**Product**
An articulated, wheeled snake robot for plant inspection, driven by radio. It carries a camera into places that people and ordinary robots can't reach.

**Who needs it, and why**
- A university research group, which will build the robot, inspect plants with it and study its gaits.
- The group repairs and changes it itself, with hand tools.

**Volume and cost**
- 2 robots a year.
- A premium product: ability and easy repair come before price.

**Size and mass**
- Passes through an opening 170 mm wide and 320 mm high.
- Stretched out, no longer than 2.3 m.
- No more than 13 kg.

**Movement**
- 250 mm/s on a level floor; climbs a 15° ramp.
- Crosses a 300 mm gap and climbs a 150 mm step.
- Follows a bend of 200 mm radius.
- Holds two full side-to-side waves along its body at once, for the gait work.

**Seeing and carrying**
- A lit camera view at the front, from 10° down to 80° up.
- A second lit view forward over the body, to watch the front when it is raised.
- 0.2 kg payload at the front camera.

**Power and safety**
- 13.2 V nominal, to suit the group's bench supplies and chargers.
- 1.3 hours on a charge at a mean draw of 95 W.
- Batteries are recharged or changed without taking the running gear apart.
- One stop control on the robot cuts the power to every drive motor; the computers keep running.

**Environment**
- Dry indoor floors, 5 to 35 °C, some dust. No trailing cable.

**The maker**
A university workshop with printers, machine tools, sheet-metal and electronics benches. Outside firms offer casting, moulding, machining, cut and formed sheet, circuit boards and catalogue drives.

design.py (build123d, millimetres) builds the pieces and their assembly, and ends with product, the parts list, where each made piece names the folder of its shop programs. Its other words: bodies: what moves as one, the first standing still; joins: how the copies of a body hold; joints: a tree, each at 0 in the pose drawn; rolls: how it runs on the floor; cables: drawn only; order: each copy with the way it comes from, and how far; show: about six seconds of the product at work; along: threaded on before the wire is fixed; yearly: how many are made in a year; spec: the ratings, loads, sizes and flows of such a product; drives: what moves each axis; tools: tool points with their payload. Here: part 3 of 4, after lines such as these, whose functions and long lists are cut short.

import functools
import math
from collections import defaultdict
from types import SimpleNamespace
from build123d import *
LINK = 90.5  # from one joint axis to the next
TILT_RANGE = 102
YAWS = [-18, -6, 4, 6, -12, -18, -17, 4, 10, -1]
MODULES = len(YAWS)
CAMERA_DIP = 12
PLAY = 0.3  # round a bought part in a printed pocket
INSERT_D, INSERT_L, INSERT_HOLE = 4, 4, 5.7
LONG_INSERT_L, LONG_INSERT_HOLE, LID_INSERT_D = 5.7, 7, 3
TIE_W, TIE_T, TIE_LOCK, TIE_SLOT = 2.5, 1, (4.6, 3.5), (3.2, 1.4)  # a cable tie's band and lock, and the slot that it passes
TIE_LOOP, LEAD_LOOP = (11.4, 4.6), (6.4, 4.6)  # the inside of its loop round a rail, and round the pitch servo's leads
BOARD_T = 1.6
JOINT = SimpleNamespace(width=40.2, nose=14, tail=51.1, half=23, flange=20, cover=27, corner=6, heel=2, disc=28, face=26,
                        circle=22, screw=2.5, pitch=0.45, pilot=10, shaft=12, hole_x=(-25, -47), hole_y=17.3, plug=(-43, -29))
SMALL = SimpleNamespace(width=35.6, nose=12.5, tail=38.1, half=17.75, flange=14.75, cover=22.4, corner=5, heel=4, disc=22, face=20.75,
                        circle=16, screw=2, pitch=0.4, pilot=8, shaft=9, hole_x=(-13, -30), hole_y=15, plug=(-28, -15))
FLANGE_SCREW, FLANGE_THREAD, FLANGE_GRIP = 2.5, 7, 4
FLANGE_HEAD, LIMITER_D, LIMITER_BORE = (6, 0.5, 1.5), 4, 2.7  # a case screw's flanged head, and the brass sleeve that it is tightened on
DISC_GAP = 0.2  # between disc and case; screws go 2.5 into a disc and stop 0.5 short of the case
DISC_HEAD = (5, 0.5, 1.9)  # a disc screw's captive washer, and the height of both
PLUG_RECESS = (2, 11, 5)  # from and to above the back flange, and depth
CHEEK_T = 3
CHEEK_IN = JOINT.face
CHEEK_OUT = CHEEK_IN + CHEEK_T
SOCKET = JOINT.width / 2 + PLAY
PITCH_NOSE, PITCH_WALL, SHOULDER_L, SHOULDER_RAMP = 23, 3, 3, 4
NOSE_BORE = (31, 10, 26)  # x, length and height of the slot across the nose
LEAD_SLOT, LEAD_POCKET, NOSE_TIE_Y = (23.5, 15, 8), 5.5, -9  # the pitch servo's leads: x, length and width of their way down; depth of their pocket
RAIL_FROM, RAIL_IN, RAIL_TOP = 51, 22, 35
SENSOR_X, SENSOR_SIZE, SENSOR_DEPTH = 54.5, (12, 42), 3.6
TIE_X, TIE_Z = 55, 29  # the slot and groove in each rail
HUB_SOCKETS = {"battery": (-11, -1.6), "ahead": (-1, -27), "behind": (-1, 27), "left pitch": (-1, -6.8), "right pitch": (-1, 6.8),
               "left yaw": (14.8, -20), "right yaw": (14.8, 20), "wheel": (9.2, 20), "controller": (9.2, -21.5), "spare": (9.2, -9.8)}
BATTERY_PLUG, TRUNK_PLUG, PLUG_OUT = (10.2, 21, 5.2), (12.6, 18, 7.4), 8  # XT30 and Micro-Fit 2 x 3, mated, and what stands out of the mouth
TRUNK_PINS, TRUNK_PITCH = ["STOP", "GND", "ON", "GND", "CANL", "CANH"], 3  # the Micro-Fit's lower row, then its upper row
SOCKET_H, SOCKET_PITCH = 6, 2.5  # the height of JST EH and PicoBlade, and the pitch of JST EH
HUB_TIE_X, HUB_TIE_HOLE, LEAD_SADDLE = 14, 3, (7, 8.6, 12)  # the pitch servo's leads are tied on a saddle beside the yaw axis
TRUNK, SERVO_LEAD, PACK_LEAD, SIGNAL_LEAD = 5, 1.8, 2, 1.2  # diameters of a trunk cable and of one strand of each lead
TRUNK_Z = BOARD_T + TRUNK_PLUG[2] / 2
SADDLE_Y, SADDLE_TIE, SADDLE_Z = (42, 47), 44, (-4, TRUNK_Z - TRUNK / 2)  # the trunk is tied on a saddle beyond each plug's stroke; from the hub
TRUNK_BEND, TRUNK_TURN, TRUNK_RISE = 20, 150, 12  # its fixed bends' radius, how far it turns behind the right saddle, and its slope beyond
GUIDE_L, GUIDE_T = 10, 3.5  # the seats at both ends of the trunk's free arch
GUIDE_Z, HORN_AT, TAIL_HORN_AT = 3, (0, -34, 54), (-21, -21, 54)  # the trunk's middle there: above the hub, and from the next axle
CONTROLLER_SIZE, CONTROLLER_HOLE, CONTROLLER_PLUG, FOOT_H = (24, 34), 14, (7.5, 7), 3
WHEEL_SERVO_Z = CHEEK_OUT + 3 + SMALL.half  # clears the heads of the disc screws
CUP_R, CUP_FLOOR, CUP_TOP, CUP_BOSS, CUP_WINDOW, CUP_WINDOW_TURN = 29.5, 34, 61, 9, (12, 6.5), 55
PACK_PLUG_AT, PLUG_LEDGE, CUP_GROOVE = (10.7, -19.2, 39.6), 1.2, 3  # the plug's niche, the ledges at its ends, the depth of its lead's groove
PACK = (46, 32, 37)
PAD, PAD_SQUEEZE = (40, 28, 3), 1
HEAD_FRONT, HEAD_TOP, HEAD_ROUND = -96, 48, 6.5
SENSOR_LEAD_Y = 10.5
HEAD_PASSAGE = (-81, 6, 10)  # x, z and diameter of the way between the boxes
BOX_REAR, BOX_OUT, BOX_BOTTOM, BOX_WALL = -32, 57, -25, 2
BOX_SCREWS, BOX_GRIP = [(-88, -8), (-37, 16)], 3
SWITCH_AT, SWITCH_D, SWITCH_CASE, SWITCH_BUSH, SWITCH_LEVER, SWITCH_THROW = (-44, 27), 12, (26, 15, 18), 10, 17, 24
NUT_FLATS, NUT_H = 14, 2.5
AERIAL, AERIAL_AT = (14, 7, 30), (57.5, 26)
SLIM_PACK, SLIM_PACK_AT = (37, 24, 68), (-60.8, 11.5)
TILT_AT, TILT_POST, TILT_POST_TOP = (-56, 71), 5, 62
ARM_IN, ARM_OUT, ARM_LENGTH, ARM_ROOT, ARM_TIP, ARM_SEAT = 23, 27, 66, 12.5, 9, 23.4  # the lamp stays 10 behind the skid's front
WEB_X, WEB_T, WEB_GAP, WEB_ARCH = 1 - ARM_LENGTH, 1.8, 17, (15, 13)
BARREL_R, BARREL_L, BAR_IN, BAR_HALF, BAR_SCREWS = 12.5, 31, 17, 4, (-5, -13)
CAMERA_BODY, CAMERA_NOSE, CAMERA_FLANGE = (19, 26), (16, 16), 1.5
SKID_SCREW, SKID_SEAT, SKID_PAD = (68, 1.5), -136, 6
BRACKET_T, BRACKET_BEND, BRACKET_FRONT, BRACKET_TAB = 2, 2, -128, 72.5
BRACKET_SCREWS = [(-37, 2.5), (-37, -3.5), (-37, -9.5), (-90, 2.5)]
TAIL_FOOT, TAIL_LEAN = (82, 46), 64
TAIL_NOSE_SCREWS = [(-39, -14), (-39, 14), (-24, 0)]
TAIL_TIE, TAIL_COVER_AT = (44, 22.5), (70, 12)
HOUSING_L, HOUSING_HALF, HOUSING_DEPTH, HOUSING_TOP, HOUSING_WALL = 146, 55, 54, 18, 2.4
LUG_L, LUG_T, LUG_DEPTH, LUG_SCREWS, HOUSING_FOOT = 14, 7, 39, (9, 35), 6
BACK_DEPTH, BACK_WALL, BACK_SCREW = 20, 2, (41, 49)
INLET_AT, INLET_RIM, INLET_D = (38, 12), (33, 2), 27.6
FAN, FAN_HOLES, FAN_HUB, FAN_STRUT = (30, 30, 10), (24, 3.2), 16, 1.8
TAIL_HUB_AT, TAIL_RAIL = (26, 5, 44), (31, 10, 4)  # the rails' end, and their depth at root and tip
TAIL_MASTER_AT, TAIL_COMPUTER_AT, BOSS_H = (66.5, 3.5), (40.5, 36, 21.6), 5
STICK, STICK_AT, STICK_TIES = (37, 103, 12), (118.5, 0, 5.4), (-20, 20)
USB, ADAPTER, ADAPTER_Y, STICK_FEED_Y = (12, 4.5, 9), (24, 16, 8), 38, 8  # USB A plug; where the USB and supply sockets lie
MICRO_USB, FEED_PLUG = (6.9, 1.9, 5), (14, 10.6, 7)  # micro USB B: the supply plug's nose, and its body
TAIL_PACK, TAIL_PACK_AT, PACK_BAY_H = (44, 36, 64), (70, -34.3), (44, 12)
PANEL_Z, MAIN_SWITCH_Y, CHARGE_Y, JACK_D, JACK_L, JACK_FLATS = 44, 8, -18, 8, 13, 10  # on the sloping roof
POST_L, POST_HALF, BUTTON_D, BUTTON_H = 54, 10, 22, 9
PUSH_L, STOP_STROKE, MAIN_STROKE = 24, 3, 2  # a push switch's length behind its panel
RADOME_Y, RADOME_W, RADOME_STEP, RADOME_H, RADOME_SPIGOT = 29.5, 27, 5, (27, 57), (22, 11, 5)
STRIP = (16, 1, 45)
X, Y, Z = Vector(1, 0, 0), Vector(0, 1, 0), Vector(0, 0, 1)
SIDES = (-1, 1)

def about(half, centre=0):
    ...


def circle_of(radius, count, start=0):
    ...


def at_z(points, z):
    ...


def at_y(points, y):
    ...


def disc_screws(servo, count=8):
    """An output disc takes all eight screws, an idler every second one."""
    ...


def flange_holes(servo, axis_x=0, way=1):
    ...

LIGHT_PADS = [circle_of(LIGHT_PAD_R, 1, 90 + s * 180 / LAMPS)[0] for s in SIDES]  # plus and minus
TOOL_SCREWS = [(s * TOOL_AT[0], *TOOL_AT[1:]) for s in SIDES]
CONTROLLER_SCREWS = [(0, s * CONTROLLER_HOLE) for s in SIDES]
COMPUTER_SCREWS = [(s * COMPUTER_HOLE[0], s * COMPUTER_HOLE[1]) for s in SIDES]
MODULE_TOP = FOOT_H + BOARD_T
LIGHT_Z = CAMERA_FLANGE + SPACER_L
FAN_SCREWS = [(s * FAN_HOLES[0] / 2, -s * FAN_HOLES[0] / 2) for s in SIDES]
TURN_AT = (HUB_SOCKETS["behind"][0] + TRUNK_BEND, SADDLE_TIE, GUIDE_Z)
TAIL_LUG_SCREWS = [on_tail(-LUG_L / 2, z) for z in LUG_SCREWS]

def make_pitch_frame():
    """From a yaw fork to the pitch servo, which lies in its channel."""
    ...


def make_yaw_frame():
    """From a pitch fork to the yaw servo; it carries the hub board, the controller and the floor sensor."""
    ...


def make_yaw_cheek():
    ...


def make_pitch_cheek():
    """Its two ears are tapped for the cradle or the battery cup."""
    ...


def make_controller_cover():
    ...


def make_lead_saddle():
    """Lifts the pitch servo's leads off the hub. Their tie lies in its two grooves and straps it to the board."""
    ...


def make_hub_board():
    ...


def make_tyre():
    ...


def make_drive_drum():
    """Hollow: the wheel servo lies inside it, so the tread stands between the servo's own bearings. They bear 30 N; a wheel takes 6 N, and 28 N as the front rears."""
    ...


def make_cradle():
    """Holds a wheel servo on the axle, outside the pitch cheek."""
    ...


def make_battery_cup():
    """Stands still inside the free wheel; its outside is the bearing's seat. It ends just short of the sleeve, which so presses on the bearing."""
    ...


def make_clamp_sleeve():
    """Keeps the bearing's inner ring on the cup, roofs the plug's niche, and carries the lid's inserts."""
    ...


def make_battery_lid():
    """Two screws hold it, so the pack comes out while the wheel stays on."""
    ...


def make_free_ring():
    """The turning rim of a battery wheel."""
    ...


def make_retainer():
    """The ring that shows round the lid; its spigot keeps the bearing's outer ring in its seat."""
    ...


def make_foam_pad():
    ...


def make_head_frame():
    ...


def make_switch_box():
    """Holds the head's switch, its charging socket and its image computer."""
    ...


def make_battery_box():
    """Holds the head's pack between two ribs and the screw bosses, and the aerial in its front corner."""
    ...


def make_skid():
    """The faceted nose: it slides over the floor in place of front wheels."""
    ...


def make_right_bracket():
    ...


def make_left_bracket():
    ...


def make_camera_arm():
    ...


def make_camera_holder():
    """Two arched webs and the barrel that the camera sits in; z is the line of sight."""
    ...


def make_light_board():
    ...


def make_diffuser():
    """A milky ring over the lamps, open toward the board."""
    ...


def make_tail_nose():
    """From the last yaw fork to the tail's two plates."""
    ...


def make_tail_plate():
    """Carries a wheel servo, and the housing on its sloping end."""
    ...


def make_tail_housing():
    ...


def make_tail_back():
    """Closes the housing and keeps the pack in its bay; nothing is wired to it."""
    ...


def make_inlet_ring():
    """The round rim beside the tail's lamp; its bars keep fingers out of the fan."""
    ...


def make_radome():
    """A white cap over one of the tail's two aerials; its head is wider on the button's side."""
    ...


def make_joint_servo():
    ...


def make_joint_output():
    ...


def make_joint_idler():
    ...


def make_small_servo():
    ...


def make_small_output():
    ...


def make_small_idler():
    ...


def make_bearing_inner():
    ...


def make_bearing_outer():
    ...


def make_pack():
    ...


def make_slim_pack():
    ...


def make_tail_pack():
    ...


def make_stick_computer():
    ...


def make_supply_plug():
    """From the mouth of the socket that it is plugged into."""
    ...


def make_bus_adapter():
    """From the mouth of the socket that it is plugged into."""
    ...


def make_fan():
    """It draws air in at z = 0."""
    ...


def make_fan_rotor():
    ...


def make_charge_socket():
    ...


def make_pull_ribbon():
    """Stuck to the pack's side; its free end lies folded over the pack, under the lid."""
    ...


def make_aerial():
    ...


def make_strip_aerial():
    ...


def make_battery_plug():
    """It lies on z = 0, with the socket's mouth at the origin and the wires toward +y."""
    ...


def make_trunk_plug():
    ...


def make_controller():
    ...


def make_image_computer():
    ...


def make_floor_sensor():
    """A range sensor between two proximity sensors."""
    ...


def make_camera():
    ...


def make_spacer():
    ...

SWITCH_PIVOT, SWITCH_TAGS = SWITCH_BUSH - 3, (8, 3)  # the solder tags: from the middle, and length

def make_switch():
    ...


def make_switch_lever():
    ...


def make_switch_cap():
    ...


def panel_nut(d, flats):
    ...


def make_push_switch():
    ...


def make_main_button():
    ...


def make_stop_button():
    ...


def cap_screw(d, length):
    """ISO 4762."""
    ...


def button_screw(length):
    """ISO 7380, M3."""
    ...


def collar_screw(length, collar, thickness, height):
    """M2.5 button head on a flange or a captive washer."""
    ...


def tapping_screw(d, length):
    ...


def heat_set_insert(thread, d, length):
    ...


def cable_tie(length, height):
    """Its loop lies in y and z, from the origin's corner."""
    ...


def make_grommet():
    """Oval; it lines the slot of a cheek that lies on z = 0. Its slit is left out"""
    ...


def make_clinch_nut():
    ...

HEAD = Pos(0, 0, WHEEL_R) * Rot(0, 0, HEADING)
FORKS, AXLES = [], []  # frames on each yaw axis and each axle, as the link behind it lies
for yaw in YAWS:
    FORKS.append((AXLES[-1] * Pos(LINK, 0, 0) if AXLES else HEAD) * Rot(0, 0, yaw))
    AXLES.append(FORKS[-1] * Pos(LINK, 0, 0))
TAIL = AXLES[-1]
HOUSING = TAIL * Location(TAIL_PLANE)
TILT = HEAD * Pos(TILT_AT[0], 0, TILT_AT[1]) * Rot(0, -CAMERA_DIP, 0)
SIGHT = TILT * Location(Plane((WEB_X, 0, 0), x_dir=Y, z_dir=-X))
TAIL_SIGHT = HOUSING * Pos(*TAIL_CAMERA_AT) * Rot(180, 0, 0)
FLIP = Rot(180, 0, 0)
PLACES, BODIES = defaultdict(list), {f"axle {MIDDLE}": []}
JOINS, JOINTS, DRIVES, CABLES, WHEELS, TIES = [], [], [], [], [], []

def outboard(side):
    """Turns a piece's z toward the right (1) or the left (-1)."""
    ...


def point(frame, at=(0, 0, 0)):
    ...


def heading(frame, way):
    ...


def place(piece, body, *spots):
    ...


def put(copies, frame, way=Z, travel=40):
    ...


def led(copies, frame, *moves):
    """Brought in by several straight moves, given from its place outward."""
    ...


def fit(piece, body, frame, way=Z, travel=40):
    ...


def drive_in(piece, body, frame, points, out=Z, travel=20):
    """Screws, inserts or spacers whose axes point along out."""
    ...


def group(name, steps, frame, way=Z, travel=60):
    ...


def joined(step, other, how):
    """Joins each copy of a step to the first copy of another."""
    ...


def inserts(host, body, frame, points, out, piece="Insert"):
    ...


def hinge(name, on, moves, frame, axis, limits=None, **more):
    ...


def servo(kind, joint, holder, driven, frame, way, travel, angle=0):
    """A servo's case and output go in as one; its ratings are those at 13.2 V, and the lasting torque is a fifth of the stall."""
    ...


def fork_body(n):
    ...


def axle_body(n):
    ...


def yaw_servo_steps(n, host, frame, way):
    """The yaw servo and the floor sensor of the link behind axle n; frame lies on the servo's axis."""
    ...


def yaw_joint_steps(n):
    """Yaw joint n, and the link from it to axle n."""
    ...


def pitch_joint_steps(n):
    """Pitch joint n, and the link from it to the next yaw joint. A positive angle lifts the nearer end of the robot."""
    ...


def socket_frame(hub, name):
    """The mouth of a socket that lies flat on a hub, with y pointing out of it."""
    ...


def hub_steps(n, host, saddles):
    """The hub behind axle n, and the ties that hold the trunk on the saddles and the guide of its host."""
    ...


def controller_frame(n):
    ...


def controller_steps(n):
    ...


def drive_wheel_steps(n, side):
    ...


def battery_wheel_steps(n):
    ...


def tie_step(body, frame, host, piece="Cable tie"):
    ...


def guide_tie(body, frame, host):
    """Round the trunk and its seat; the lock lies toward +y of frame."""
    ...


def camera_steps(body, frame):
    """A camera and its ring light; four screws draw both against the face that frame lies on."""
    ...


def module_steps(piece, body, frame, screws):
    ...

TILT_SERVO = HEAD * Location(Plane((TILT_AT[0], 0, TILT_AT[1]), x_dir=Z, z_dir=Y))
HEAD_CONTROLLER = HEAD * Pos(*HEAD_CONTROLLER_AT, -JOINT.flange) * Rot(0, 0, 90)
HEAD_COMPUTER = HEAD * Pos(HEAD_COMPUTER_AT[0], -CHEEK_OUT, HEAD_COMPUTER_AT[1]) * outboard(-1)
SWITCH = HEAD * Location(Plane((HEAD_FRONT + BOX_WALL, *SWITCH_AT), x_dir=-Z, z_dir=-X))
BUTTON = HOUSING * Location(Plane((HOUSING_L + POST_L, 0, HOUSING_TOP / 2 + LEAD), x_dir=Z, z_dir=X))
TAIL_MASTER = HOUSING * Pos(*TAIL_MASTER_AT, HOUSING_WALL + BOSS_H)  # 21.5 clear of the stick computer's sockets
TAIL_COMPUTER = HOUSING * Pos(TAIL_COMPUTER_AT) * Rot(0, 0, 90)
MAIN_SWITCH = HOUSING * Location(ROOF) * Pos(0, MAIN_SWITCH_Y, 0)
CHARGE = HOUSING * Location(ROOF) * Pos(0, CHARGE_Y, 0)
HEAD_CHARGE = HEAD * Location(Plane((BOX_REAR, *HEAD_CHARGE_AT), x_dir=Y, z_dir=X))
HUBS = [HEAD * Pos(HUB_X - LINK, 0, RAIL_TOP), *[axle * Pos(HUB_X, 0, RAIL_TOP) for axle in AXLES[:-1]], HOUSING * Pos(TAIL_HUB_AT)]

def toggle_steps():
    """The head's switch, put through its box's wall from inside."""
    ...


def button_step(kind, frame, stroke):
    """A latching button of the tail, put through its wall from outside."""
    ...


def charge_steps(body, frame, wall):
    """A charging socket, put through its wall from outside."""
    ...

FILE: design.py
def head_steps():
    frame = fit("Head frame", "head", HEAD)
    steps = [frame, *yaw_servo_steps(0, frame, HEAD, X), *module_steps("Controller", "head", HEAD_CONTROLLER, CONTROLLER_SCREWS),
             servo("Small", "camera tilt", "head", "camera", TILT_SERVO, X, 40, -CAMERA_DIP),
             *[drive_in("Tilt screw", "head", TILT_SERVO, at_z(flange_holes(SMALL), s * (SMALL.flange + TILT_POST)), s * Z) for s in SIDES],
             fit("Small idler", "camera", TILT * outboard(-1), travel=15),
             *module_steps("Image computer", "head", HEAD_COMPUTER, COMPUTER_SCREWS)]
    hinge("camera tilt", "head", "camera", TILT, Y, [0, TILT_RANGE])
    # the two side boxes
    left = [fit("Switch box", "head", HEAD), *charge_steps("head", HEAD_CHARGE, BOX_WALL), *toggle_steps()]
    box = fit("Battery box", "head", HEAD)
    pad = HEAD * Location(Plane((SLIM_PACK_AT[0], BOX_OUT - BOX_WALL, SLIM_PACK_AT[1]), x_dir=Z, z_dir=-Y))
    right = [box, joined(fit("Foam pad", "head", pad), box, "glue"),
             fit("Slim pack", "head", HEAD * Pos(SLIM_PACK_AT[0], CHEEK_OUT + SLIM_PACK[1] / 2, SLIM_PACK_AT[1] - SLIM_PACK[2] / 2), -Y),
             joined(fit("Aerial", "head", HEAD * Pos(HEAD_FRONT + AERIAL[0] / 2, AERIAL_AT[0], AERIAL_AT[1] - AERIAL[2] / 2), Y), box, "glue")]
    for s, name, inside in ((-1, "Left", left), (1, "Right", right)):
        bracket = fit(f"{name} bracket", "head", HEAD)
        nut = joined(drive_in("Clinch nut", "head", HEAD, [(BRACKET_FRONT + BRACKET_T, s * SKID_SCREW[0], SKID_SCREW[1])], X), bracket, "press")
        steps += [*group(f"{name.lower()} box", inside, HEAD, s * Y, 40), drive_in("Box screw", "head", HEAD, at_y(BOX_SCREWS, s * (CHEEK_OUT + BOX_GRIP)), s * Y, 45),
                  *group(f"{name.lower()} bracket", [bracket, nut], HEAD, s * Y, 30),
                  drive_in("Board screw", "head", HEAD, at_y(BRACKET_SCREWS, s * (BOX_OUT + BRACKET_T)), s * Y)]
    # the camera's fork
    arms = [TILT * outboard(s) for s in SIDES]
    mount = fit("Camera holder", "camera", SIGHT)
    holder = [mount, inserts(mount, "camera", SIGHT, TOOL_SCREWS, -Y), *camera_steps("camera", SIGHT)]
    for arm, count in zip(arms, (4, 8)):
        steps += [fit("Camera arm", "camera", arm, travel=20), drive_in("Drum screw", "camera", arm, at_z(disc_screws(SMALL, count), ARM_SEAT))]
    steps += group("camera unit", holder, SIGHT, travel=45)
    steps += [drive_in("Board screw", "camera", arm, [(WEB_X - z, 0, ARM_OUT - 2) for z in BAR_SCREWS]) for arm in arms]
    return steps + [fit("Skid", "head", HEAD, -X, 100), drive_in("Skid screw", "head", HEAD, [(SKID_SEAT, s * SKID_SCREW[0], SKID_SCREW[1]) for s in SIDES], -X)]


def tail_steps():
    housing, back = fit("Tail housing", "tail", HOUSING), fit("Tail back", "tail", HOUSING)
    back_screws = [(BACK_SCREW[0], s * BACK_SCREW[1]) for s in SIDES]
    unit = [housing, *[inserts(housing, "tail", HOUSING, [(-LUG_L / 2, s * CHEEK_IN, z) for z in LUG_SCREWS], s * Y) for s in SIDES],
            inserts(housing, "tail", HOUSING, at_z(back_screws, HOUSING_DEPTH), Z, "Long insert"),
            led(place("Stick computer", "tail", HOUSING * Pos(STICK_AT)), HOUSING, (0, 0, 4), (-52, 0, 52))]
    edge = STICK_AT[0] - STICK[0] / 2
    unit += [tie_step("tail", HOUSING * Pos(edge + STICK[0], y, HOUSING_WALL + TIE_SLOT[1]) * Rot(0, 0, 90), housing["put"][0], "Stick tie") for y in STICK_TIES]
    # both plugs go into the stick computer after the boards round it, so they also come out first; the adapter's tie keeps it plugged in
    adapter, feed = (place(piece, "tail", HOUSING * Pos(edge, y, STICK_AT[2] + STICK[2] / 2)) for piece, y in (("Bus adapter", ADAPTER_Y), ("Supply plug", STICK_FEED_Y)))
    strap = HOUSING * Pos(edge - ADAPTER[0] / 2, ADAPTER_Y + ADAPTER[1] / 2, HOUSING_WALL + TIE_SLOT[1]) * Rot(0, 0, 180)
    plugs = [led(adapter, HOUSING, (-USB[2], 0, 0), (0, 0, 8.8), (6, 0, 0), (0, 0, 45)), tie_step("tail", strap, housing["put"][0], "Adapter tie"),
             joined(led(feed, HOUSING, (-MICRO_USB[2] - 1, 0, 0), (0, 0, 55)), {"put": ["Stick computer-1"]}, "press")]
    joined(plugs[1], plugs[0], "tie")
    duct = HOUSING * Pos(*INLET_AT, HOUSING_WALL + BOSS_H)
    hinge("fan", "tail", "fan rotor", duct * Pos(0, 0, FAN[2] / 2), Z)
    unit += [put(place("Fan", "tail", duct) + place("Fan rotor", "fan rotor", duct), duct, Z + X / 2, 60), drive_in("Fan screw", "tail", duct, at_z(FAN_SCREWS, FAN[2])),
             joined(fit("Inlet ring", "tail", HOUSING * Pos(INLET_AT) * FLIP), housing, "glue"),
             led(place("Image computer", "tail", TAIL_COMPUTER), HOUSING, (0, 0, 1), (31, -10, 0), (0, 0, 40)),
             drive_in("Ring screw", "tail", TAIL_COMPUTER, at_z(COMPUTER_SCREWS, MODULE_TOP)),
             *module_steps("Master controller", "tail", TAIL_MASTER, CONTROLLER_SCREWS), *camera_steps("tail", TAIL_SIGHT), *hub_steps(MODULES, housing["put"][0], [1]),
             *plugs, button_step("Main", MAIN_SWITCH, MAIN_STROKE),
             led(place("Panel nut", "tail", MAIN_SWITCH * Pos(0, 0, -HOUSING_WALL - NUT_H)), MAIN_SWITCH, (0, 0, 2 - PUSH_L), (-55, 0, 0)),
             *charge_steps("tail", CHARGE, HOUSING_WALL)]
    for s in SIDES:
        seat = HOUSING * Location(Plane((HOUSING_L, s * RADOME_Y, HOUSING_TOP / 2), x_dir=-s * Y, z_dir=X))
        radome = fit("Radome", "tail", seat)
        strip = joined(fit("Strip aerial", "tail", seat * Pos(0, RADOME_SPIGOT[1] / 2 - BOX_WALL - STRIP[1] / 2, 0), -Z, 60), radome, "glue")
        unit += group(f"radome {s + 2}", [joined(radome, housing, "glue"), strip], seat, travel=20)
    pad = joined(fit("Foam pad", "tail", HOUSING * Pos(*TAIL_PACK_AT, HOUSING_WALL + TAIL_PACK[2] - PAD_SQUEEZE), -Z), back, "glue")
    unit += [fit("Panel nut", "tail", BUTTON * Pos(0, 0, -HOUSING_WALL - NUT_H), X, 25), button_step("Stop", BUTTON, STOP_STROKE),
             fit("Tail pack", "tail", HOUSING * Pos(*TAIL_PACK_AT, HOUSING_WALL), travel=60), *group("tail back", [back, pad], HOUSING, travel=25),
             drive_in("Cheek screw", "tail", HOUSING, at_z(back_screws, HOUSING_DEPTH + BOX_GRIP), travel=35)]
    steps = []
    for s in SIDES:
        plate = TAIL * Pos(0, s * (CHEEK_IN + CHEEK_T / 2), 0) * outboard(-1) * Pos(0, 0, -CHEEK_T / 2)
        steps += [fit("Tail plate", "tail", plate, -s * Z, 20), drive_in("Cheek screw", "tail", TAIL, at_y(TAIL_NOSE_SCREWS, s * CHEEK_OUT), s * Y)]
        TIES.append(tie_step("tail", TAIL * Pos(TAIL_TIE[0], s * CHEEK_IN, TAIL_TIE[1]) * Rot(0, 0, 90 + s * 90) * Rot(90, 0, 0), steps[-2]["put"][0]))
    steps += group("tail unit", unit, HOUSING, X, 40)
    return steps + [drive_in("Cheek screw", "tail", TAIL, at_y(TAIL_LUG_SCREWS, s * CHEEK_OUT), s * Y) for s in SIDES]


ORDER = head_steps()
for n in range(1, MODULES + 1):
    ORDER += yaw_joint_steps(n) + (tail_steps() if n == MODULES else pitch_joint_steps(n))
for n in range(MODULES):
    ORDER += hub_steps(n, f"Yaw frame-{n}", SIDES) if n else hub_steps(n, "Head frame-1", [1])
for n in range(1, MODULES + 1):
    ORDER += controller_steps(n) + drive_wheel_steps(n, 1) + (drive_wheel_steps(n, -1) if n == MODULES else battery_wheel_steps(n))
ORDER += [*TIES, guide_tie("tail", TAIL * Pos(TAIL_HORN_AT) * Rot(0, 0, 180), "Tail nose-1")]


# ================================================================ cables
# Supply. Each hub board takes 13.2 V (14.4 V on the charger; the servos allow 14.8 V) from its own pack, through an XT30 plug
#   and a 15 A fuse. The hub gives:
#   servo rail, 12.9 A peak (two joint servos at 5.7 A, a small one at 1.5 A; under that load even a full pack is down to 13.2 V),
#   through a 30 V transistor;
#   5 V, 3 A, from its own converter: 0.1 A for the local controller and its floor sensor, 0.8 A in the head, 2 A in the tail;
#   feed, pack voltage behind a 0.5 A fuse, which only the tail uses.
#   A module takes about 7.5 W from 10.6 Wh, the head 8.5 W from 11.9 Wh, the tail 14.5 W from 19.8 Wh: 80 minutes or more.
# Charging: each pack balances its own cells and cuts off on its own thermistor. A wheel's pack is drawn out by its ribbon; its plug
#   then follows out of its niche on 50 mm of lead, and is parted outside the wheel with one hand on each half. The head's pack is charged
#   at the socket behind the switch box, the tail's at the socket in the roof. The XT30 plugs on the hubs are parted only for repairs.
# Motors and encoders: each servo holds its own driver and encoder. A lead (supply and RS-485) has 3 A plugs and a 3 A fuse of its
#   own on the hub. A small servo has one lead; a joint servo has two of equal length, one in each of its sockets, which share
#   its 5.7 A. A hub serves the wheel servo on the same link, the yaw servo behind it, and the pitch servo beyond that yaw joint.
#   The head's hub drives the tilt servo in place of a wheel, the tail's hub both tail wheels. There are no brakes, so a raised
#   section sinks when the power is cut.
# On and off: the feed goes through the tail's main switch to the on line, which starts every hub's converter.
# Stop: the on line goes through the yellow button's first contact to the stop line, which holds every hub's servo rail on while it
#   stands above 7 V; the hubs pull it down with 470 ohm in all. The second contact tells the master, which turns every servo's torque
#   off. Controllers and computers keep running. Both lines and the common ground run in one trunk cable.
# Data: the other trunk cable is the CAN pair, from the master controller in the tail to each local controller; its 120 ohm
#   ends are on the master and in the head's free trunk plug. The stick computer's bus adapter gives the master RS-485 and 5 V.
# Head and tail: the hub's spare socket gives 5 V to the image computer and the stick computer. The image computer feeds its camera
#   over USB and the tail's fan (0.14 A), the camera its ring light (0.12 A). The head's toggle switch lies in its computer's supply.
# The trunk and the pitch servo's leads flex with the joints and are of fine-stranded wire.
BLACK_CABLE, BLUE_CABLE = "#18181a rubber", "#5560a8 plastic"
BLACKS, BLUES = (BLACK_CABLE,) * 2, (BLUE_CABLE,) * 2
CAMERA_LEAD, COAX = 3.5, 1.2
BEND_STEP = 25  # degrees between the points of a bend
# The trunk's free arch is about 225 long. It starts inward from the guide and ends on the horn, inboard of the left tyre, so it stays between
# the wheels: it flattens as the rear link pitches down (full pitch takes 185), and rolls down ahead of the wheel as that link pitches up.
# Its rise, top and foot, each a place and a direction: from the hub, the yaw axis and the horn. The head's arch keeps behind the tilt servo.
ARCH = ((24, 7, 25), (-0.3, -0.9, 0.65)), ((2, -52, 77), (0.6, -0.9, -0.1)), ((-28, -16, 3), (0.5, 0.9, -0.3))
HEAD_ARCH = ((24, 0, 37), (-0.3, -0.9, 0.7)), ((17, -62, 80), (0.9, -0.5, -0.3)), ARCH[2]
TAIL_ARCH = ARCH[0], ((6, -40, 77), (0.8, -0.6, 0)), ((-22, -9, 6), (0.8, 0.6, -0.45))


def via(body, frame, *points):
    """Places on a cable's way, each with the direction that it runs in and, where it matters, the one in which a lead's strands lie side by side."""
    return [[body, point(frame, at), *[heading(frame, way) for way in ways]] for at, *ways in points]


def cable(d, finish, *parts):
    CABLES.append({"d": d, "finish": finish, "through": [p[:3] for part in parts for p in part]})

def pair(d, finishes, *parts):
    """A lead of two strands side by side."""
    through = [p for part in parts for p in part]
    _, start, way, *given = through[0]
    aside = Vector(given[0]) if given else Vector(way).cross(Vector(through[-1][1]) - Vector(start))
    strands = [[], []]
    for body, at, way, *given in through:
        if given:
            aside = Vector(given[0]) * math.copysign(1, aside.dot(Vector(given[0])))
        aside = (aside - Vector(way) * aside.dot(Vector(way))).normalized()
        for strand, s in zip(strands, SIDES):
            strand.append([body, [round(v, 3) for v in Vector(at) + aside * s * d / 2], way])
    for strand, finish in zip(strands, finishes):
        cable(d, finish, strand)


def elbow(start, end):
    """Two places at right angles, with the middle of the round bend between them."""
    (a, u), (b, v) = ((Vector(at), Vector(way).normalized()) for at, way, *_ in (start, end))
    bulge = (u * (b - a).dot(u) - v * (b - a).dot(v)) * (math.sqrt(0.5) - 0.5)
    return start, ((a + b) / 2 + bulge, b - a), end


def socket(n, name, way=Z, pin=0):
    """The top of an upright plug on the hub behind axle n."""
    x, y = HUB_SOCKETS[name]
    return via(axle_body(n), HUBS[n], ((x, y + pin, BOARD_T + SOCKET_H), way, Y))


def battery_plug(n):
    return via(axle_body(n), socket_frame(HUBS[n], "battery"), ((0, PLUG_OUT, BATTERY_PLUG[2] / 2), -Y, X))


def servo_plug(sizes, side):
    """The bottom of the recess that a servo's lead plugs into, and the way in."""
    return (sum(sizes.plug) / 2, side * (sizes.width / 2 - PLUG_RECESS[2]), 5 - sizes.flange), (0, -side, 0)


def wheel_servo_end(n, side):
    frame = AXLES[n - 1] * outboard(side) * Pos(0, 0, WHEEL_SERVO_Z) * Rot(0, 0, 180)
    return via(axle_body(n), AXLES[n - 1], ((31, side * 35, 29), (-1, side * 0.5, -0.5))) + via(axle_body(n), frame, servo_plug(SMALL, side))


def controller_plug(n, end, way):
    return via(axle_body(n), controller_frame(n), ((CONTROLLER_PLUG[0], end * CONTROLLER_SIZE[1] / 2, CONTROLLER_PLUG[1]), (0, way, 0), Z))


def level(points):
    """The same places, with the strands lying level beside each other."""
    return [[body, at, way, Z.cross(Vector(way))] for body, at, way in points]


def bend(body, frame, start, end):
    """A fixed bend of the trunk about z of frame, from one angle up to the other."""
    count, way = math.ceil(abs(end - start) / BEND_STEP), math.copysign(1, end - start)
    return [p for k in range(count) for p in via(body, frame * Rot(0, 0, start + (end - start) * k / count), ((TRUNK_BEND, 0, 0), way * Y))]


def trunk_plug(n, name, way):
    """way is 1 where the trunk leaves a hub and -1 where it arrives."""
    return via(axle_body(n), socket_frame(HUBS[n], name), ((0, PLUG_OUT, TRUNK_PLUG[2] / 2), way * Y, X))


def free_plug(*lines):
    """Where a line, or a pair of neighbouring lines, leaves the tail hub's free trunk plug."""
    row, column = divmod(sum(map(TRUNK_PINS.index, lines)) / len(lines), len(TRUNK_PINS) / 2)
    at = (column - 1) * TRUNK_PITCH, PLUG_OUT, TRUNK_PLUG[2] / 2 + (row - 0.5) * TRUNK_PITCH
    return via("tail", socket_frame(HUBS[-1], "ahead"), (at, Y, X))


def over_seat(body, frame):
    return via(body, frame, *[((s * GUIDE_L / 4, 0, 0), X, Y) for s in SIDES])


def trunk_start(n):
    """Straight out of the right plug, over its saddle, and round to the guide."""
    body, hub, slope = axle_body(n), HUBS[n], math.tan(math.radians(TRUNK_RISE))
    points, count, length = [], TRUNK_TURN // BEND_STEP, TRUNK_BEND * math.radians(TRUNK_TURN)
    drop, rise = TRUNK_Z - GUIDE_Z, slope * length
    for t in (k / count for k in range(count + 1)):  # it dips a little, to meet the guide's slope
        z, rate = (1 + 2 * t) * (1 - t) ** 2 * drop + t * t * (t - 1) * rise, 6 * t * (t - 1) * drop + t * (3 * t - 2) * rise
        points += via(body, hub * Pos(TURN_AT) * Rot(0, 0, -TRUNK_TURN * t), ((-TRUNK_BEND, 0, z), (0, length, rate), X))
    return trunk_plug(n, "behind", 1) + points


def trunk_end(n):
    """From the horn over axle n to that link's hub. Nothing moves along this run; the last one swings round the tail unit, whose hub faces backward."""
    body, axle = axle_body(n), AXLES[n - 1]
    if n == MODULES:
        port = HOUSING * Pos(TAIL_HUB_AT[0] + HUB_SOCKETS["behind"][0], HOUSING_HALF, TAIL_HUB_AT[2] + TRUNK_Z)
        into_port = bend(body, port * Rot(0, -TAIL_LEAN - TRUNK_RISE, 0) * Pos(-TRUNK_BEND, 0, 0), 95, 0)
        return [*over_seat(body, axle * Pos(TAIL_HORN_AT)), *via(body, axle, ((52, -48, 61), (1, -0.65, 0), Y + Z)),
                *[[*p, heading(port, X)] for p in into_port], *via(body, port, ((0, 0, 0), -Y, X)), *trunk_plug(n, "behind", -1)]
    saddle = HUBS[n] * Pos(HUB_SOCKETS["ahead"][0], -SADDLE_TIE, TRUNK_Z)
    slope = saddle * Rot(0, TRUNK_RISE, 0) * Pos(-TRUNK_BEND, 0, 0)
    swing = math.degrees(math.acos(1 - (SADDLE_TIE + TRUNK_BEND + HORN_AT[1]) / (2 * TRUNK_BEND)))
    ahead = slope * Pos(circle_of(2 * TRUNK_BEND, 1, -90 - swing)[0])
    return [*over_seat(body, axle * Pos(HORN_AT)), *level(bend(body, ahead, 90, 90 - swing) + bend(body, slope, -90 - swing, 0)),
            *via(body, saddle, ((0, 0, 0), Y, X)), *trunk_plug(n, "ahead", -1)]


def trunk(n):
    """From the hub behind axle n to the next one. Only the arch from the guide to the horn is free."""
    horn, (rise, top, foot) = (TAIL_HORN_AT, TAIL_ARCH) if n == MODULES - 1 else (HORN_AT, ARCH if n else HEAD_ARCH)
    arch = level(via(axle_body(n), HUBS[n], rise) + via(fork_body(n + 1), FORKS[n], top) + via(axle_body(n + 1), AXLES[n] * Pos(horn), foot))
    pair(TRUNK, (BLACK_CABLE, BLUE_CABLE if n else BLACK_CABLE), trunk_start(n), arch, trunk_end(n + 1))


def pitch_leads(n):
    """From the hub's saddle they swing in an upright loop into the yaw cheek's grommet, and are tied again in the nose, where no link can reach them."""
    on_hub, on_fork = functools.partial(via, axle_body(n), HUBS[n]), functools.partial(via, fork_body(n + 1), FORKS[n])
    tied, pocket, side = NOSE_BORE[0] - NOSE_BORE[1] / 2 + SERVO_LEAD, LEAD_POCKET / 2 - JOINT.flange, SOCKET + PITCH_WALL / 2
    saddle = BOARD_T + LEAD_SADDLE[2] + SERVO_LEAD
    for s, name in ((-1, "left pitch"), (1, "right pitch")):
        over = s * SERVO_LEAD / 2
        plug, toward = Vector(*HUB_SOCKETS[name], BOARD_T + SOCKET_H), X.rotate(Axis.Z, -s * 35)
        top = plug + (toward + Z) * (saddle + over - plug.Z)
        in_tie = (tied + over, NOSE_TIE_Y, 0), -Y, Z
        pair(SERVO_LEAD, BLUES if n else BLACKS, on_hub(*elbow((plug, Z, toward.cross(Z)), (top, toward)), ((HUB_TIE_X, 0, saddle + over), X, Y)),
             on_fork(((LEAD_SLOT[0] + 3 + over, 0, CHEEK_OUT + 2), (0.05, 0, -1), Y), *elbow(((tied + over, 0, 9), -Z, Y), in_tie),
                     *elbow(in_tie, ((30, pocket, s * 8.5), (0.5, 0, s)))[1:], ((42, pocket, s * side), X, Y), ((48, pocket, s * side), X, Y)),
             via(fork_body(n + 1), AXLES[n] * outboard(1), servo_plug(JOINT, -s)))


def module_leads(n):
    """The leads that stay on the link behind axle n; the head counts as axle 0."""
    on_link = functools.partial(via, axle_body(n), AXLES[n - 1] if n else HEAD * Pos(-LINK, 0, 0))
    inner, outer, tied = CHEEK_OUT + 1.1, RAIL_IN + TIE_LOOP[0] - 1.1, TIE_Z + TIE_LOOP[1] / 2
    for s, name in ((-1, "left yaw"), (1, "right yaw")):  # yaw servo, through the windows in the frame's walls
        if n:
            way = on_link(((64, s * outer, 41), (-0.3, s * 0.1, -1), X), ((TIE_X, s * outer, tied), -X, Z), ((47.5, s * 33, 23), -Z, X), ((49, s * 36, -7), -Z, X),
                          ((49.7, s * CHEEK_OUT, -14), -s * Y, X))
        else:
            way = on_link(((63, s * 31, 37), (-0.1, 0, -1), X), ((61, s * 36, -7), -Z, X), ((61, s * CHEEK_OUT, -14), -s * Y, X))
        pair(SERVO_LEAD, BLACKS, socket(n, name), on_link(((78, s * 24, 54), (-1, s * 0.5, 0))), way,
             via(axle_body(n), FORKS[n] * Rot(0, 0, -YAWS[n]), servo_plug(JOINT, s)))
    if n:
        # wheel servo and pack: both leads are tied to a rail, off the rims and out of the way of the link ahead at full pitch
        pair(SERVO_LEAD, BLACKS, socket(n, "wheel"), on_link(((75, 21, 49.5), (-1, 0.3, 0)), ((63, inner, 39), (-0.2, 0.2, -1), X), ((TIE_X, inner, tied), -X, Z)),
             wheel_servo_end(n, 1))
        cup, (x, y, z), flank = AXLES[n - 1] * outboard(-1), PACK_PLUG_AT, PACK[1] / 2
        in_cup = functools.partial(via, axle_body(n), cup)
        groove = CUP_FLOOR - CUP_GROOVE + PACK_LEAD / 2 + PLAY
        pair(PACK_LEAD, BLACKS, in_cup(((-12, -flank, 38), -Y, X), ((-12, -flank - 6.5, 45), Z, X), ((-12, -flank - 2, 61), Z, X), ((-4, -flank - 1.5, 69.2), X, Z),
                                       ((3, -flank - 1.8, 69.2), (1, -0.1, 0), Z), ((x, y, z + BATTERY_PLUG[1]), (0.2, 0, -1), X)))
        pair(PACK_LEAD, BLACKS, in_cup((PACK_PLUG_AT, -Z, X), *elbow(((x, y, groove + 5), -Z, X), ((x, y + 5, groove), Y, X)), ((x, 9, groove), Y, X)),
             via(axle_body(n), cup * Rot(0, 0, CUP_WINDOW_TURN), ((CUP_R, 0, groove), X, Y)),
             on_link(((34, -32, 32), X, Z), ((TIE_X, -inner, tied), X, Z), ((62, -inner, 38.5), Z, X), ((62, -22, 44.5), (0, 1, -0.3), X)), battery_plug(n))
        # controller, round the trunk's saddle, and its floor sensor
        pair(SIGNAL_LEAD, BLACKS, controller_plug(n, 1, 1), on_link(((79, -36, 30), (0.8, 0, 1), Y), ((82, -34, 42), Z, X), ((82, -28, 48), Y, X)), socket(n, "controller", -Z))
        pair(SIGNAL_LEAD, BLACKS, on_link(((SENSOR_X + 3, -SENSOR_SIZE[1] / 2, -27), -Y, X), ((SENSOR_X + 3, -CHEEK_OUT, -27), -Y), ((66, -36, -27), X),
                                          ((74.5, -36, -18), Z)), controller_plug(n, -1, 1))


def head_leads():
    head, wire = functools.partial(via, "head", HEAD), functools.partial(cable, SIGNAL_LEAD, BLACK_CABLE)
    passage, computer, sensor = HEAD_PASSAGE[0], -CHEEK_OUT - MODULE_TOP, SENSOR_LEAD_Y
    plug = lambda end: via("head", HEAD_CONTROLLER, ((CONTROLLER_PLUG[0], end * CONTROLLER_HOLE, CONTROLLER_PLUG[1] + 2), -Z))
    tag = lambda side, way: via("head", SWITCH, ((side * SWITCH_TAGS[0], 0, -SWITCH_CASE[2] - SWITCH_TAGS[1]), way))
    # tilt servo and pack
    pair(SERVO_LEAD, BLACKS, socket(0, "wheel"), head(((-15, 17, 49.5), (-1, -0.4, 0)), ((-31, 2, 49.5), (-0.4, -1, 0))), via("head", TILT_SERVO, servo_plug(SMALL, 1)))
    pair(PACK_LEAD, BLACKS, head(((SLIM_PACK_AT[0] + SLIM_PACK[0] / 2, 38, 41), X, Y), ((BOX_REAR - BOX_WALL, 38, 41), X, Y), ((-27, 37, 49), (0, -0.3, 1)),
                                 ((-28, 15, 58), -Y, X), ((-28.5, -12, 54), (0, -1, -0.2), X), ((-28.5, -19, 46), -Z, X)), battery_plug(0))
    # the pack's charging lead, through the passage to the socket in the left box, where it has a plug and a loop
    pair(SIGNAL_LEAD, BLACKS, head(((SLIM_PACK_AT[0] - SLIM_PACK[0] / 2, 37, 6), -X, Z), ((passage - 3.5, 31, 6), -Y, Z), ((passage - 3.5, -CHEEK_OUT - 3, 6), -Y, Z),
                                   ((-74, -44, 1), (1, -0.2, -0.4), Z), ((-60, -44, 8), Z, Y), ((-57, -45, 22), (0.5, 0, 1), Y)),
         via("head", HEAD_CHARGE, ((0, 0, -JACK_L), Z, X)))
    # camera, over the tilt servo to the image computer
    pair(SERVO_LEAD, BLACKS, via("camera", SIGHT, ((0, 0, -CAMERA_BODY[1]), -Z, X), ((0, 0, -BARREL_L), -Z), ((-3, -12, -43), (-0.3, -1, -0.6))),
         head(((-28, -24, 82), (1, -0.8, -1.2)), ((-19, -39, 54), (0, -0.2, -1)), ((BOX_REAR, -42, 41), -X),
              ((-60, computer - 2, 32), (-1, 1, -0.6), Z)))
    # controller, through the left box and the passage, and its floor sensor
    pair(SIGNAL_LEAD, BLACKS, socket(0, "controller"),
         head(((-11, -29, 49), (-0.6, -1, 0)), ((BOX_REAR, -37.5, 39), -X), ((-52, -41, 22), (-0.6, 0, -1)), ((-70, -40, 4), -X), ((passage, -CHEEK_OUT, 4), Y),
              ((passage, -RAIL_IN, 4), Y)), plug(1))
    pair(SIGNAL_LEAD, BLACKS, head(((SENSOR_X - LINK - SENSOR_SIZE[0] / 2, sensor, -27), -X, Y), ((-50, sensor, -27), -X), ((-55, sensor, -22), Z),
                                   ((-55, sensor + 4, -9), Z, X), ((-56, sensor - 0.5, -4.5), -Y)), plug(-1))
    # 5 V to the switch, and on to the image computer in a loop that lets the box be lifted off; the ground wire passes the switch
    to_box = lambda up: via("head", HEAD * Pos(0, 0, up), ((-9, -22, 58), (-0.1, -1, 0.2)), ((-13, -42, 53), (-0.5, -1, -0.7)), ((BOX_REAR, -45.5, 44), -X))
    wire(socket(0, "spare", pin=-SOCKET_PITCH), to_box(-SIGNAL_LEAD), head(((-55, -45, 39), (-1, 0, -0.3))), tag(-1, Z))
    wire(tag(1, -Z), head(((-64, -48, 6), -Z), ((-55, -50, -15), X), ((-46, -48, 6), Z), ((-53, computer - 2, 27), Y)))
    wire(socket(0, "spare"), to_box(SIGNAL_LEAD / 2), head(((-51, -48, 37), (-0.5, 0.2, -1)), ((-53, computer - 2, 27 + SOCKET_PITCH), Y)))
    cable(COAX, BLACK_CABLE, head(((HEAD_FRONT + AERIAL[0] / 2, AERIAL_AT[0] - AERIAL[1] / 2, AERIAL_AT[1]), -Y), ((-88, 48, 25), (0.2, -1, -0.3)),
                                  ((passage - 1, CHEEK_OUT, 8), -Y), ((passage - 1, -CHEEK_OUT, 8), -Y), ((-72, -41, 8), X), ((-62, computer - 1.5, 9), Y)))


def tail_leads():
    link, housing = functools.partial(via, "tail", TAIL), functools.partial(via, "tail", HOUSING)
    hub, wire = functools.partial(socket, MODULES), functools.partial(cable, SIGNAL_LEAD, BLACK_CABLE)
    master = lambda end, pin=0: via("tail", TAIL_MASTER, ((CONTROLLER_PLUG[0], end * CONTROLLER_HOLE + pin, CONTROLLER_PLUG[1] + 2), -Z))
    computer = lambda x, y: via("tail", TAIL_COMPUTER, ((x, y, MODULE_TOP + 2), -Z))
    tag = lambda side, way: via("tail", MAIN_SWITCH, ((0, side * 2.5, -PUSH_L), way))
    to_button = lambda y: housing(((110, y, 20), X, Y), ((134, y, 20), X), ((139.5, y, 15), -Z), ((HOUSING_L - 1, y, 9.5), X), ((HOUSING_L + POST_L - PUSH_L, y, 9.5), X))
    pack_x, stick_x, stick_z = about(TAIL_PACK[0] / 2, TAIL_PACK_AT[0]), about(STICK[0] / 2, STICK_AT[0]), STICK_AT[2] + STICK[2] / 2
    to_port = lambda y: housing(((22, y, 56), (-1, 0, -0.3), Y), ((7, y, 51.5), (-1, 0, -0.5)), ((-8, y, 33), (-0.5, 0, -1)))
    # wheel servos and controller, through the lower port
    for side, name, start in ((1, "left yaw", (33, -12, 59)), (-1, "wheel", (31, 18, 59))):
        pair(SERVO_LEAD, BLACKS, hub(name), housing((start, (-1, side, 0))), to_port(2 - 6 * side),
             link(((62, side * 12, 32), (-1, side * 0.6, 0)), ((TAIL_TIE[0], side * (CHEEK_OUT - 1), 31.7), (-1, side * 0.8, 0), Z)), wheel_servo_end(MODULES, side))
    pair(SIGNAL_LEAD, BLACKS, hub("controller"), housing(((31, -14, 56.5), (-1, 0.7, 0))), to_port(-9),
         link(((90, 0, 37), (-1, -1, 0.1)), ((74, -18, 43), (-0.5, -1, 1)), ((72, -28, 47), -Y), ((77, -36, 38), -Z)), controller_plug(MODULES, 1, -1))
    # pack, and its charging lead
    pair(PACK_LEAD, BLACKS, housing(((pack_x[0], -25, 62), -X, Y), ((24, -24, 58), (-1, 0.2, -0.3)), ((15, -14, 50), (0, 1, -0.5), X)), battery_plug(MODULES))
    pair(PACK_LEAD, BLACKS, via("tail", CHARGE, ((0, 0, -JACK_L), -Z)), housing(((103, -31, 26), -Y), ((102, -44, 40), Z), ((pack_x[1], -42, 52), -X)))
    # feed to the main switch; on line and stop line to the hub's free trunk plug; the button's second contact to the master
    wire(hub("spare", pin=SOCKET_PITCH), housing(((44, -2, 57), X), ((92, 3, 25), (1, 0.2, -0.3))), tag(-1, Z))
    wire(free_plug("ON"), housing(((23, -38, 41), -Z), ((40, -20, 31), Y), ((92, 12, 24), X)), tag(1, Z))
    wire(tag(1, -Z), housing(((98.5, 6, 21.5), -Y)), to_button(1.8))
    wire(free_plug("STOP"), housing(((31, -38, 42), (0.5, 0, -1)), ((42, -20, 29), Y), ((70, -4, 22), X)), to_button(0.6))
    pair(SIGNAL_LEAD, BLACKS, via("tail", TAIL_MASTER, ((CONTROLLER_PLUG[0], -CONTROLLER_HOLE - 1.5, CONTROLLER_PLUG[1] + 2), Z)), housing(((86, -7, 23), (1, 0.4, 0))), to_button(-1.2))
    # CAN to the master, and RS-485 from the stick computer's adapter
    pair(SIGNAL_LEAD, BLACKS, free_plug("CANL", "CANH"), housing(((26, -40, 41), (0.3, 0, -1)), ((40, -20, 34), Y), ((60, -8, 29), (1, 0, -0.3))), master(-1, 1.5))
    pair(SIGNAL_LEAD, BLACKS, housing(((80, ADAPTER_Y, stick_z + ADAPTER[2] / 2), Z), ((78, 27, 23.5), (-0.3, -1, 0))), master(1))
    # 5 V to both computers, and on to the fan
    pair(SIGNAL_LEAD, BLACKS, hub("spare", pin=-1.2), housing(((44, -5, 59), X), ((74, STICK_FEED_Y, 22), (0.5, 0, -1), Y), ((stick_x[0] - FEED_PLUG[0], STICK_FEED_Y, stick_z), X, Y)))
    pair(SIGNAL_LEAD, BLACKS, hub("spare", pin=-1.2), housing(((44, 3, 62), (1, 1, 0))), computer(0, -22))
    pair(SIGNAL_LEAD, BLACKS, housing(((INLET_AT[0] + FAN[0] / 2, INLET_AT[1] + 5, 16), X), ((58, 18, 24), Z), ((60, 24, 33), Y)), computer(-6, -22))
    # camera and aerials
    cable(CAMERA_LEAD, BLACK_CABLE, via("tail", TAIL_SIGHT, ((0, 0, -CAMERA_BODY[1]), -Z)), housing(((23, -11, 36.8), (0.1, 1, 0))),
          via("tail", TAIL_COMPUTER, ((-9, 18, MODULE_TOP + CAMERA_LEAD / 2), X)))
    cable(COAX, BLACK_CABLE, housing(((HOUSING_L, RADOME_Y, 6.2), -X), ((139.5, RADOME_Y, 14), Z), ((133, RADOME_Y, 21), -X), ((72, 40, 35), -X)), computer(6, -22))
    cable(COAX, BLACK_CABLE, housing(((HOUSING_L, -RADOME_Y, 11.8), -X), ((stick_x[1], -RADOME_Y, 11.8), -X)))


for n in range(MODULES):
    trunk(n)
    module_leads(n)
for n in range(MODULES - 1):
    pitch_leads(n)
head_leads()
tail_leads()
for body, frame in (("camera", SIGHT), ("tail", TAIL_SIGHT)):  # the ring lights, on their cameras' lamp outputs
    for x, y in LIGHT_PADS:
        cable(SIGNAL_LEAD, BLACK_CABLE, via(body, frame, ((x, y, CAMERA_FLANGE), Z), ((x, y, LIGHT_Z), Z)))


def shaped(yaws=None, pitches=None, **more):
    yaws, pitches = yaws or [0] * MODULES, pitches or {}
    return {**{f"yaw {n + 1}": round(yaws[n] - YAWS[n], 1) for n in range(MODULES)}, **{f"pitch {n}": pitches.get(n, 0) for n in range(1, MODULES)}, **more}


def wave(phase):
    return [32 * math.sin(math.radians(phase - 72 * n)) for n in range(MODULES)]


SHOW = [{"light": True, "seconds": 0.3},
        *[{"move": shaped(wave(phase), roll=distance), "seconds": 1} for phase, distance in ((0, 150), (120, 400), (240, 650))],
        {"move": shaped(roll=800), "seconds": 0.8},
        {"move": shaped(pitches={2: 25, 3: -25, 4: -25, 5: 25, 6: 25, 7: -25, 8: -25, 9: 25}), "seconds": 1},
        {"move": shaped(), "seconds": 0.7},
        {"move": shaped(pitches={2: 85, 1: -85}), "seconds": 1.2},
        {"move": {"yaw 1": -40, "camera tilt": 60}, "seconds": 0.8},
        {"move": {"yaw 1": 70, "camera tilt": 10}, "seconds": 1}]


def copies(piece, shape):
    return [spot * shape for spot in PLACES[piece]]


if __name__ == "__main__":
    assembly = Compound(children=[
        *copies("Pitch frame", make_pitch_frame()),  # Pitch frame
        *copies("Yaw frame", make_yaw_frame()),  # Yaw frame
        *copies("Yaw cheek", make_yaw_cheek()),  # Yaw cheek
        *copies("Pitch cheek", make_pitch_cheek()),  # Pitch cheek
        *copies("Controller cover", make_controller_cover()),  # Controller cover
        *copies("Hub board", make_hub_board()),  # Hub board
        *copies("Lead saddle", make_lead_saddle()),  # Lead saddle
        *copies("Tyre", make_tyre()),  # Tyre
        *copies("Drive drum", make_drive_drum()),  # Drive drum
        *copies("Cradle", make_cradle()),  # Cradle
        *copies("Battery cup", make_battery_cup()),  # Battery cup
        *copies("Clamp sleeve", make_clamp_sleeve()),  # Clamp sleeve
        *copies("Battery lid", make_battery_lid()),  # Battery lid
        *copies("Free ring", make_free_ring()),  # Free ring
        *copies("Retainer", make_retainer()),  # Retainer
        *copies("Foam pad", make_foam_pad()),  # Foam pad
        *copies("Head frame", make_head_frame()),  # Head frame
        *copies("Switch box", make_switch_box()),  # Switch box
        *copies("Battery box", make_battery_box()),  # Battery box
        *copies("Skid", make_skid()),  # Skid
        *copies("Left bracket", make_left_bracket()),  # Left bracket
        *copies("Right bracket", make_right_bracket()),  # Right bracket
        *copies("Camera arm", make_camera_arm()),  # Camera arm
        *copies("Camera holder", make_camera_holder()),  # Camera holder
        *copies("Light board", make_light_board()),  # Light board
        *copies("Diffuser", make_diffuser()),  # Diffuser
        *copies("Tail nose", make_tail_nose()),  # Tail nose
        *copies("Tail plate", make_tail_plate()),  # Tail plate
        *copies("Tail housing", make_tail_housing()),  # Tail housing
        *copies("Tail back", make_tail_back()),  # Tail back
        *copies("Radome", make_radome()),  # Radome
        *copies("Inlet ring", make_inlet_ring()),  # Inlet ring
        *copies("Joint servo", make_joint_servo()),  # Joint servo
        *copies("Joint output", make_joint_output()),  # Joint output
        *copies("Joint idler", make_joint_idler()),  # Joint idler
        *copies("Small servo", make_small_servo()),  # Small servo
        *copies("Small output", make_small_output()),  # Small output
        *copies("Small idler", make_small_idler()),  # Small idler
        *copies("Bearing inner", make_bearing_inner()),  # Bearing inner
        *copies("Bearing outer", make_bearing_outer()),  # Bearing outer
        *copies("Pack", make_pack()),  # Pack
        *copies("Slim pack", make_slim_pack()),  # Slim pack
        *copies("Tail pack", make_tail_pack()),  # Tail pack
        *copies("Pull ribbon", make_pull_ribbon()),  # Pull ribbon
        *copies("Pack plug", make_battery_plug()),  # Pack plug
        *copies("Battery plug", make_battery_plug()),  # Battery plug
        *copies("Trunk plug", make_trunk_plug()),  # Trunk plug
        *copies("Controller", make_controller()),  # Controller
        *copies("Master controller", make_controller()),  # Master controller
        *copies("Image computer", make_image_computer()),  # Image computer
        *copies("Stick computer", make_stick_computer()),  # Stick computer
        *copies("Bus adapter", make_bus_adapter()),  # Bus adapter
        *copies("Supply plug", make_supply_plug()),  # Supply plug
        *copies("Fan", make_fan()),  # Fan
        *copies("Fan rotor", make_fan_rotor()),  # Fan rotor
        *copies("Charge socket", make_charge_socket()),  # Charge socket
        *copies("Floor sensor", make_floor_sensor()),  # Floor sensor
        *copies("Camera", make_camera()),  # Camera
        *copies("Aerial", make_aerial()),  # Aerial
        *copies("Strip aerial", make_strip_aerial()),  # Strip aerial
        *copies("Switch", make_switch()),  # Switch
        *copies("Switch lever", make_switch_lever()),  # Switch lever
        *copies("Switch cap", make_switch_cap()),  # Switch cap
        *copies("Main switch", make_push_switch()),  # Main switch
        *copies("Main button", make_main_button()),  # Main button
        *copies("Stop switch", make_push_switch()),  # Stop switch
        *copies("Stop button", make_stop_button()),  # Stop button
        *copies("Panel nut", panel_nut(SWITCH_D, NUT_FLATS)),  # Panel nut
        *copies("Socket nut", panel_nut(JACK_D, JACK_FLATS)),  # Socket nut
        *copies("Spacer", make_spacer()),  # Spacer
        *copies("Cable tie", cable_tie(*TIE_LOOP)),  # Cable tie
        *copies("Lead tie", cable_tie(*LEAD_LOOP)),  # Lead tie
        *copies("Trunk tie", cable_tie(2 * TRUNK, SADDLE_Z[1] - SADDLE_Z[0] + TRUNK)),  # Trunk tie
        *copies("Stick tie", cable_tie(STICK[0], STICK_AT[2] + STICK[2] - HOUSING_WALL - TIE_SLOT[1])),  # Stick tie
        *copies("Adapter tie", cable_tie(ADAPTER[1], STICK_AT[2] + (STICK[2] + ADAPTER[2]) / 2 - HOUSING_WALL - TIE_SLOT[1])),  # Adapter tie
        *copies("Guide tie", cable_tie(2 * TRUNK, GUIDE_T + TRUNK)),  # Guide tie
        *copies("Saddle tie", cable_tie(LEAD_LOOP[1], BOARD_T + LEAD_SADDLE[2] + 2 * SERVO_LEAD)),  # Saddle tie
        *copies("Grommet", make_grommet()),  # Grommet
        *copies("Limiter", heat_set_insert(LIMITER_BORE, LIMITER_D, FLANGE_GRIP)),  # Limiter
        *copies("Insert", heat_set_insert(3, INSERT_D, INSERT_L)),  # Insert
        *copies("Long insert", heat_set_insert(3, INSERT_D, LONG_INSERT_L)),  # Long insert
        *copies("Lid insert", heat_set_insert(2, LID_INSERT_D, INSERT_L)),  # Lid insert
        *copies("Clinch nut", make_clinch_nut()),  # Clinch nut
        *copies("Servo screw", collar_screw(8, *FLANGE_HEAD)),  # Servo screw
        *copies("Disc screw", collar_screw(6 - DISC_HEAD[1], *DISC_HEAD)),  # Disc screw
        *copies("Tilt screw", cap_screw(2.5, 10)),  # Tilt screw
        *copies("Drum screw", cap_screw(2, 5)),  # Drum screw
        *copies("Lid screw", cap_screw(2, 6)),  # Lid screw
        *copies("Plate screw", cap_screw(2, 10)),  # Plate screw
        *copies("Cup screw", cap_screw(3, 40)),  # Cup screw
        *copies("Skid screw", cap_screw(3, 12)),  # Skid screw
        *copies("Cheek screw", button_screw(8)),  # Cheek screw
        *copies("Board screw", tapping_screw(2.2, 6.5)),  # Board screw
        *copies("Ring screw", tapping_screw(2.2, 9.5)),  # Ring screw
        *copies("Cover screw", tapping_screw(2.2, 13)),  # Cover screw
        *copies("Light screw", tapping_screw(2.2, 16)),  # Light screw
        *copies("Box screw", tapping_screw(2.9, 9.5)),  # Box screw
        *copies("Fan screw", tapping_screw(2.9, 16)),  # Fan screw
    ])

BLACK, CREAM, GREY, WHITE = "#1d1d20 plastic", "#ebe7cd plastic", "#b4b4b6 plastic", "#e9e9ee plastic"
YELLOW = "#e0b62c plastic"
SHEET = "aluminium 5052-H32"


def made(name, material, finish, **more):
    return {name: {"folder": name.lower().replace(" ", "_"), "material": material, "finish": finish, **more}}


def bought(name, sold_as, material, finish, grams, **more):
    return {name: {"bought": sold_as, "material": material, "finish": finish, "grams": grams, **more}}


def tapped(points, z0, z1, d, pitch, male=False):
    return [{"male": male, "d": d, "pitch": pitch, "from": [x, y, z0], "to": [x, y, z1]} for x, y in points]


def servo_pieces(kind, sizes, sold_as, grams):
    flanges = [t for s in SIDES for t in tapped(flange_holes(sizes), s * sizes.flange, s * (sizes.flange - FLANGE_THREAD), FLANGE_SCREW, JOINT.pitch)]
    disc = tapped(circle_of(sizes.circle / 2, 8), sizes.face, sizes.half + DISC_GAP, sizes.screw, sizes.pitch)
    return {**bought(f"{kind} servo", sold_as, "PA6-GF30", BLACK, grams[0], threads=flanges),
            **bought(f"{kind} output", sold_as, "aluminium", "aluminium", grams[1], threads=disc),
            **bought(f"{kind} idler", f"servo idler disc {sizes.disc} mm with ball bearing", "aluminium", "aluminium", grams[2], threads=disc)}


WHEEL_BEARING = "sealed thin section ball bearing 63.5 x 76.2 x 6.35, four-point contact"
TOGGLE = "toggle switch M12, on-off, SPST, 10 A"
STOP = "stop button M12, latching mushroom 22 mm, 2 NC, 3 A, 12 N"
MAIN = "push switch M12, latching on-off, SPST, 2 A"
BLOWER = "axial fan 30 x 30 x 10, 5 V, 7 m3/h, 0.7 W"
CELLS = "lithium iron phosphate battery pack 4S, 13.2 V, {} mAh, 20 C, with protection board, cell balancer and thermistor cut-off"

product = {
    "name": "Articulated wheeled snake inspection robot",
    "yearly": 2,
    "pieces": {
        **made("Pitch frame", "ABS", BLACK), **made("Yaw frame", "ABS", BLACK),
        **made("Yaw cheek", SHEET, "aluminium"), **made("Pitch cheek", SHEET, "aluminium"),
        **made("Controller cover", "ABS", CREAM), **made("Hub board", "FR4", "black plastic"), **made("Lead saddle", "ABS", BLACK),
        **made("Tyre", "rubber NR", "#bcbcba rubber"), **made("Drive drum", "ABS", GREY), **made("Cradle", "ABS", BLACK),
        **made("Battery cup", "PETG", GREY), **made("Clamp sleeve", "ABS", GREY), **made("Battery lid", "ABS", GREY),
        **made("Free ring", "ABS", GREY), **made("Retainer", "ABS", GREY), **made("Foam pad", "foam", "black foam"),

        **made("Head frame", "ABS", CREAM), **made("Switch box", "ABS", CREAM), **made("Battery box", "ABS", CREAM),
        **made("Skid", "PETG", "#9d9da3 plastic"), **made("Left bracket", SHEET, "aluminium"), **made("Right bracket", SHEET, "aluminium"),
        **made("Camera arm", "ABS", "#cfcfd6 plastic"), **made("Camera holder", "ABS", "#cfcfd6 plastic"),
        **made("Light board", "FR4", "white plastic"), **made("Diffuser", "resin", "white plastic"),
        **made("Tail nose", "ABS", BLACK), **made("Tail plate", SHEET, "aluminium"),
        **made("Tail housing", "ABS", "#38383b plastic"), **made("Tail back", "ABS", CREAM), **made("Radome", "ABS", WHITE),
        **made("Inlet ring", "ABS", GREY),
        **servo_pieces("Joint", JOINT, "bus servo MX-106R, coreless motor, gearbox 225:1, 12-bit absolute encoder, 10 to 14.8 V; at 13.2 V 5.7 A, 9.1 N m", (141, 12, 7)),
        **servo_pieces("Small", SMALL, "bus servo MX-28R, coreless motor, gearbox 193:1, 12-bit absolute encoder, 10 to 14.8 V; at 13.2 V 1.5 A, 2.75 N m", (71, 6, 4)),
        **bought("Bearing inner", WHEEL_BEARING, "bearing steel", "ground steel", 30),
        **bought("Bearing outer", WHEEL_BEARING, "bearing steel", "ground steel", 26),
        **bought("Pack", CELLS.format(800), "lithium polymer", "#30343c plastic", 100),
        **bought("Slim pack", CELLS.format(900) + ", and a charging lead", "lithium polymer", "#30343c plastic", 112),
        **bought("Tail pack", CELLS.format(1500) + ", and a charging lead", "lithium polymer", "#30343c plastic", 180),
        **bought("Pull ribbon", "battery pull ribbon 10 mm, self-adhesive at one end", "fabric", "#c0281e fabric", 0.1, flexible=True),
        **bought("Pack plug", "XT30U connector pair, 15 A", "PA6", YELLOW, 2),
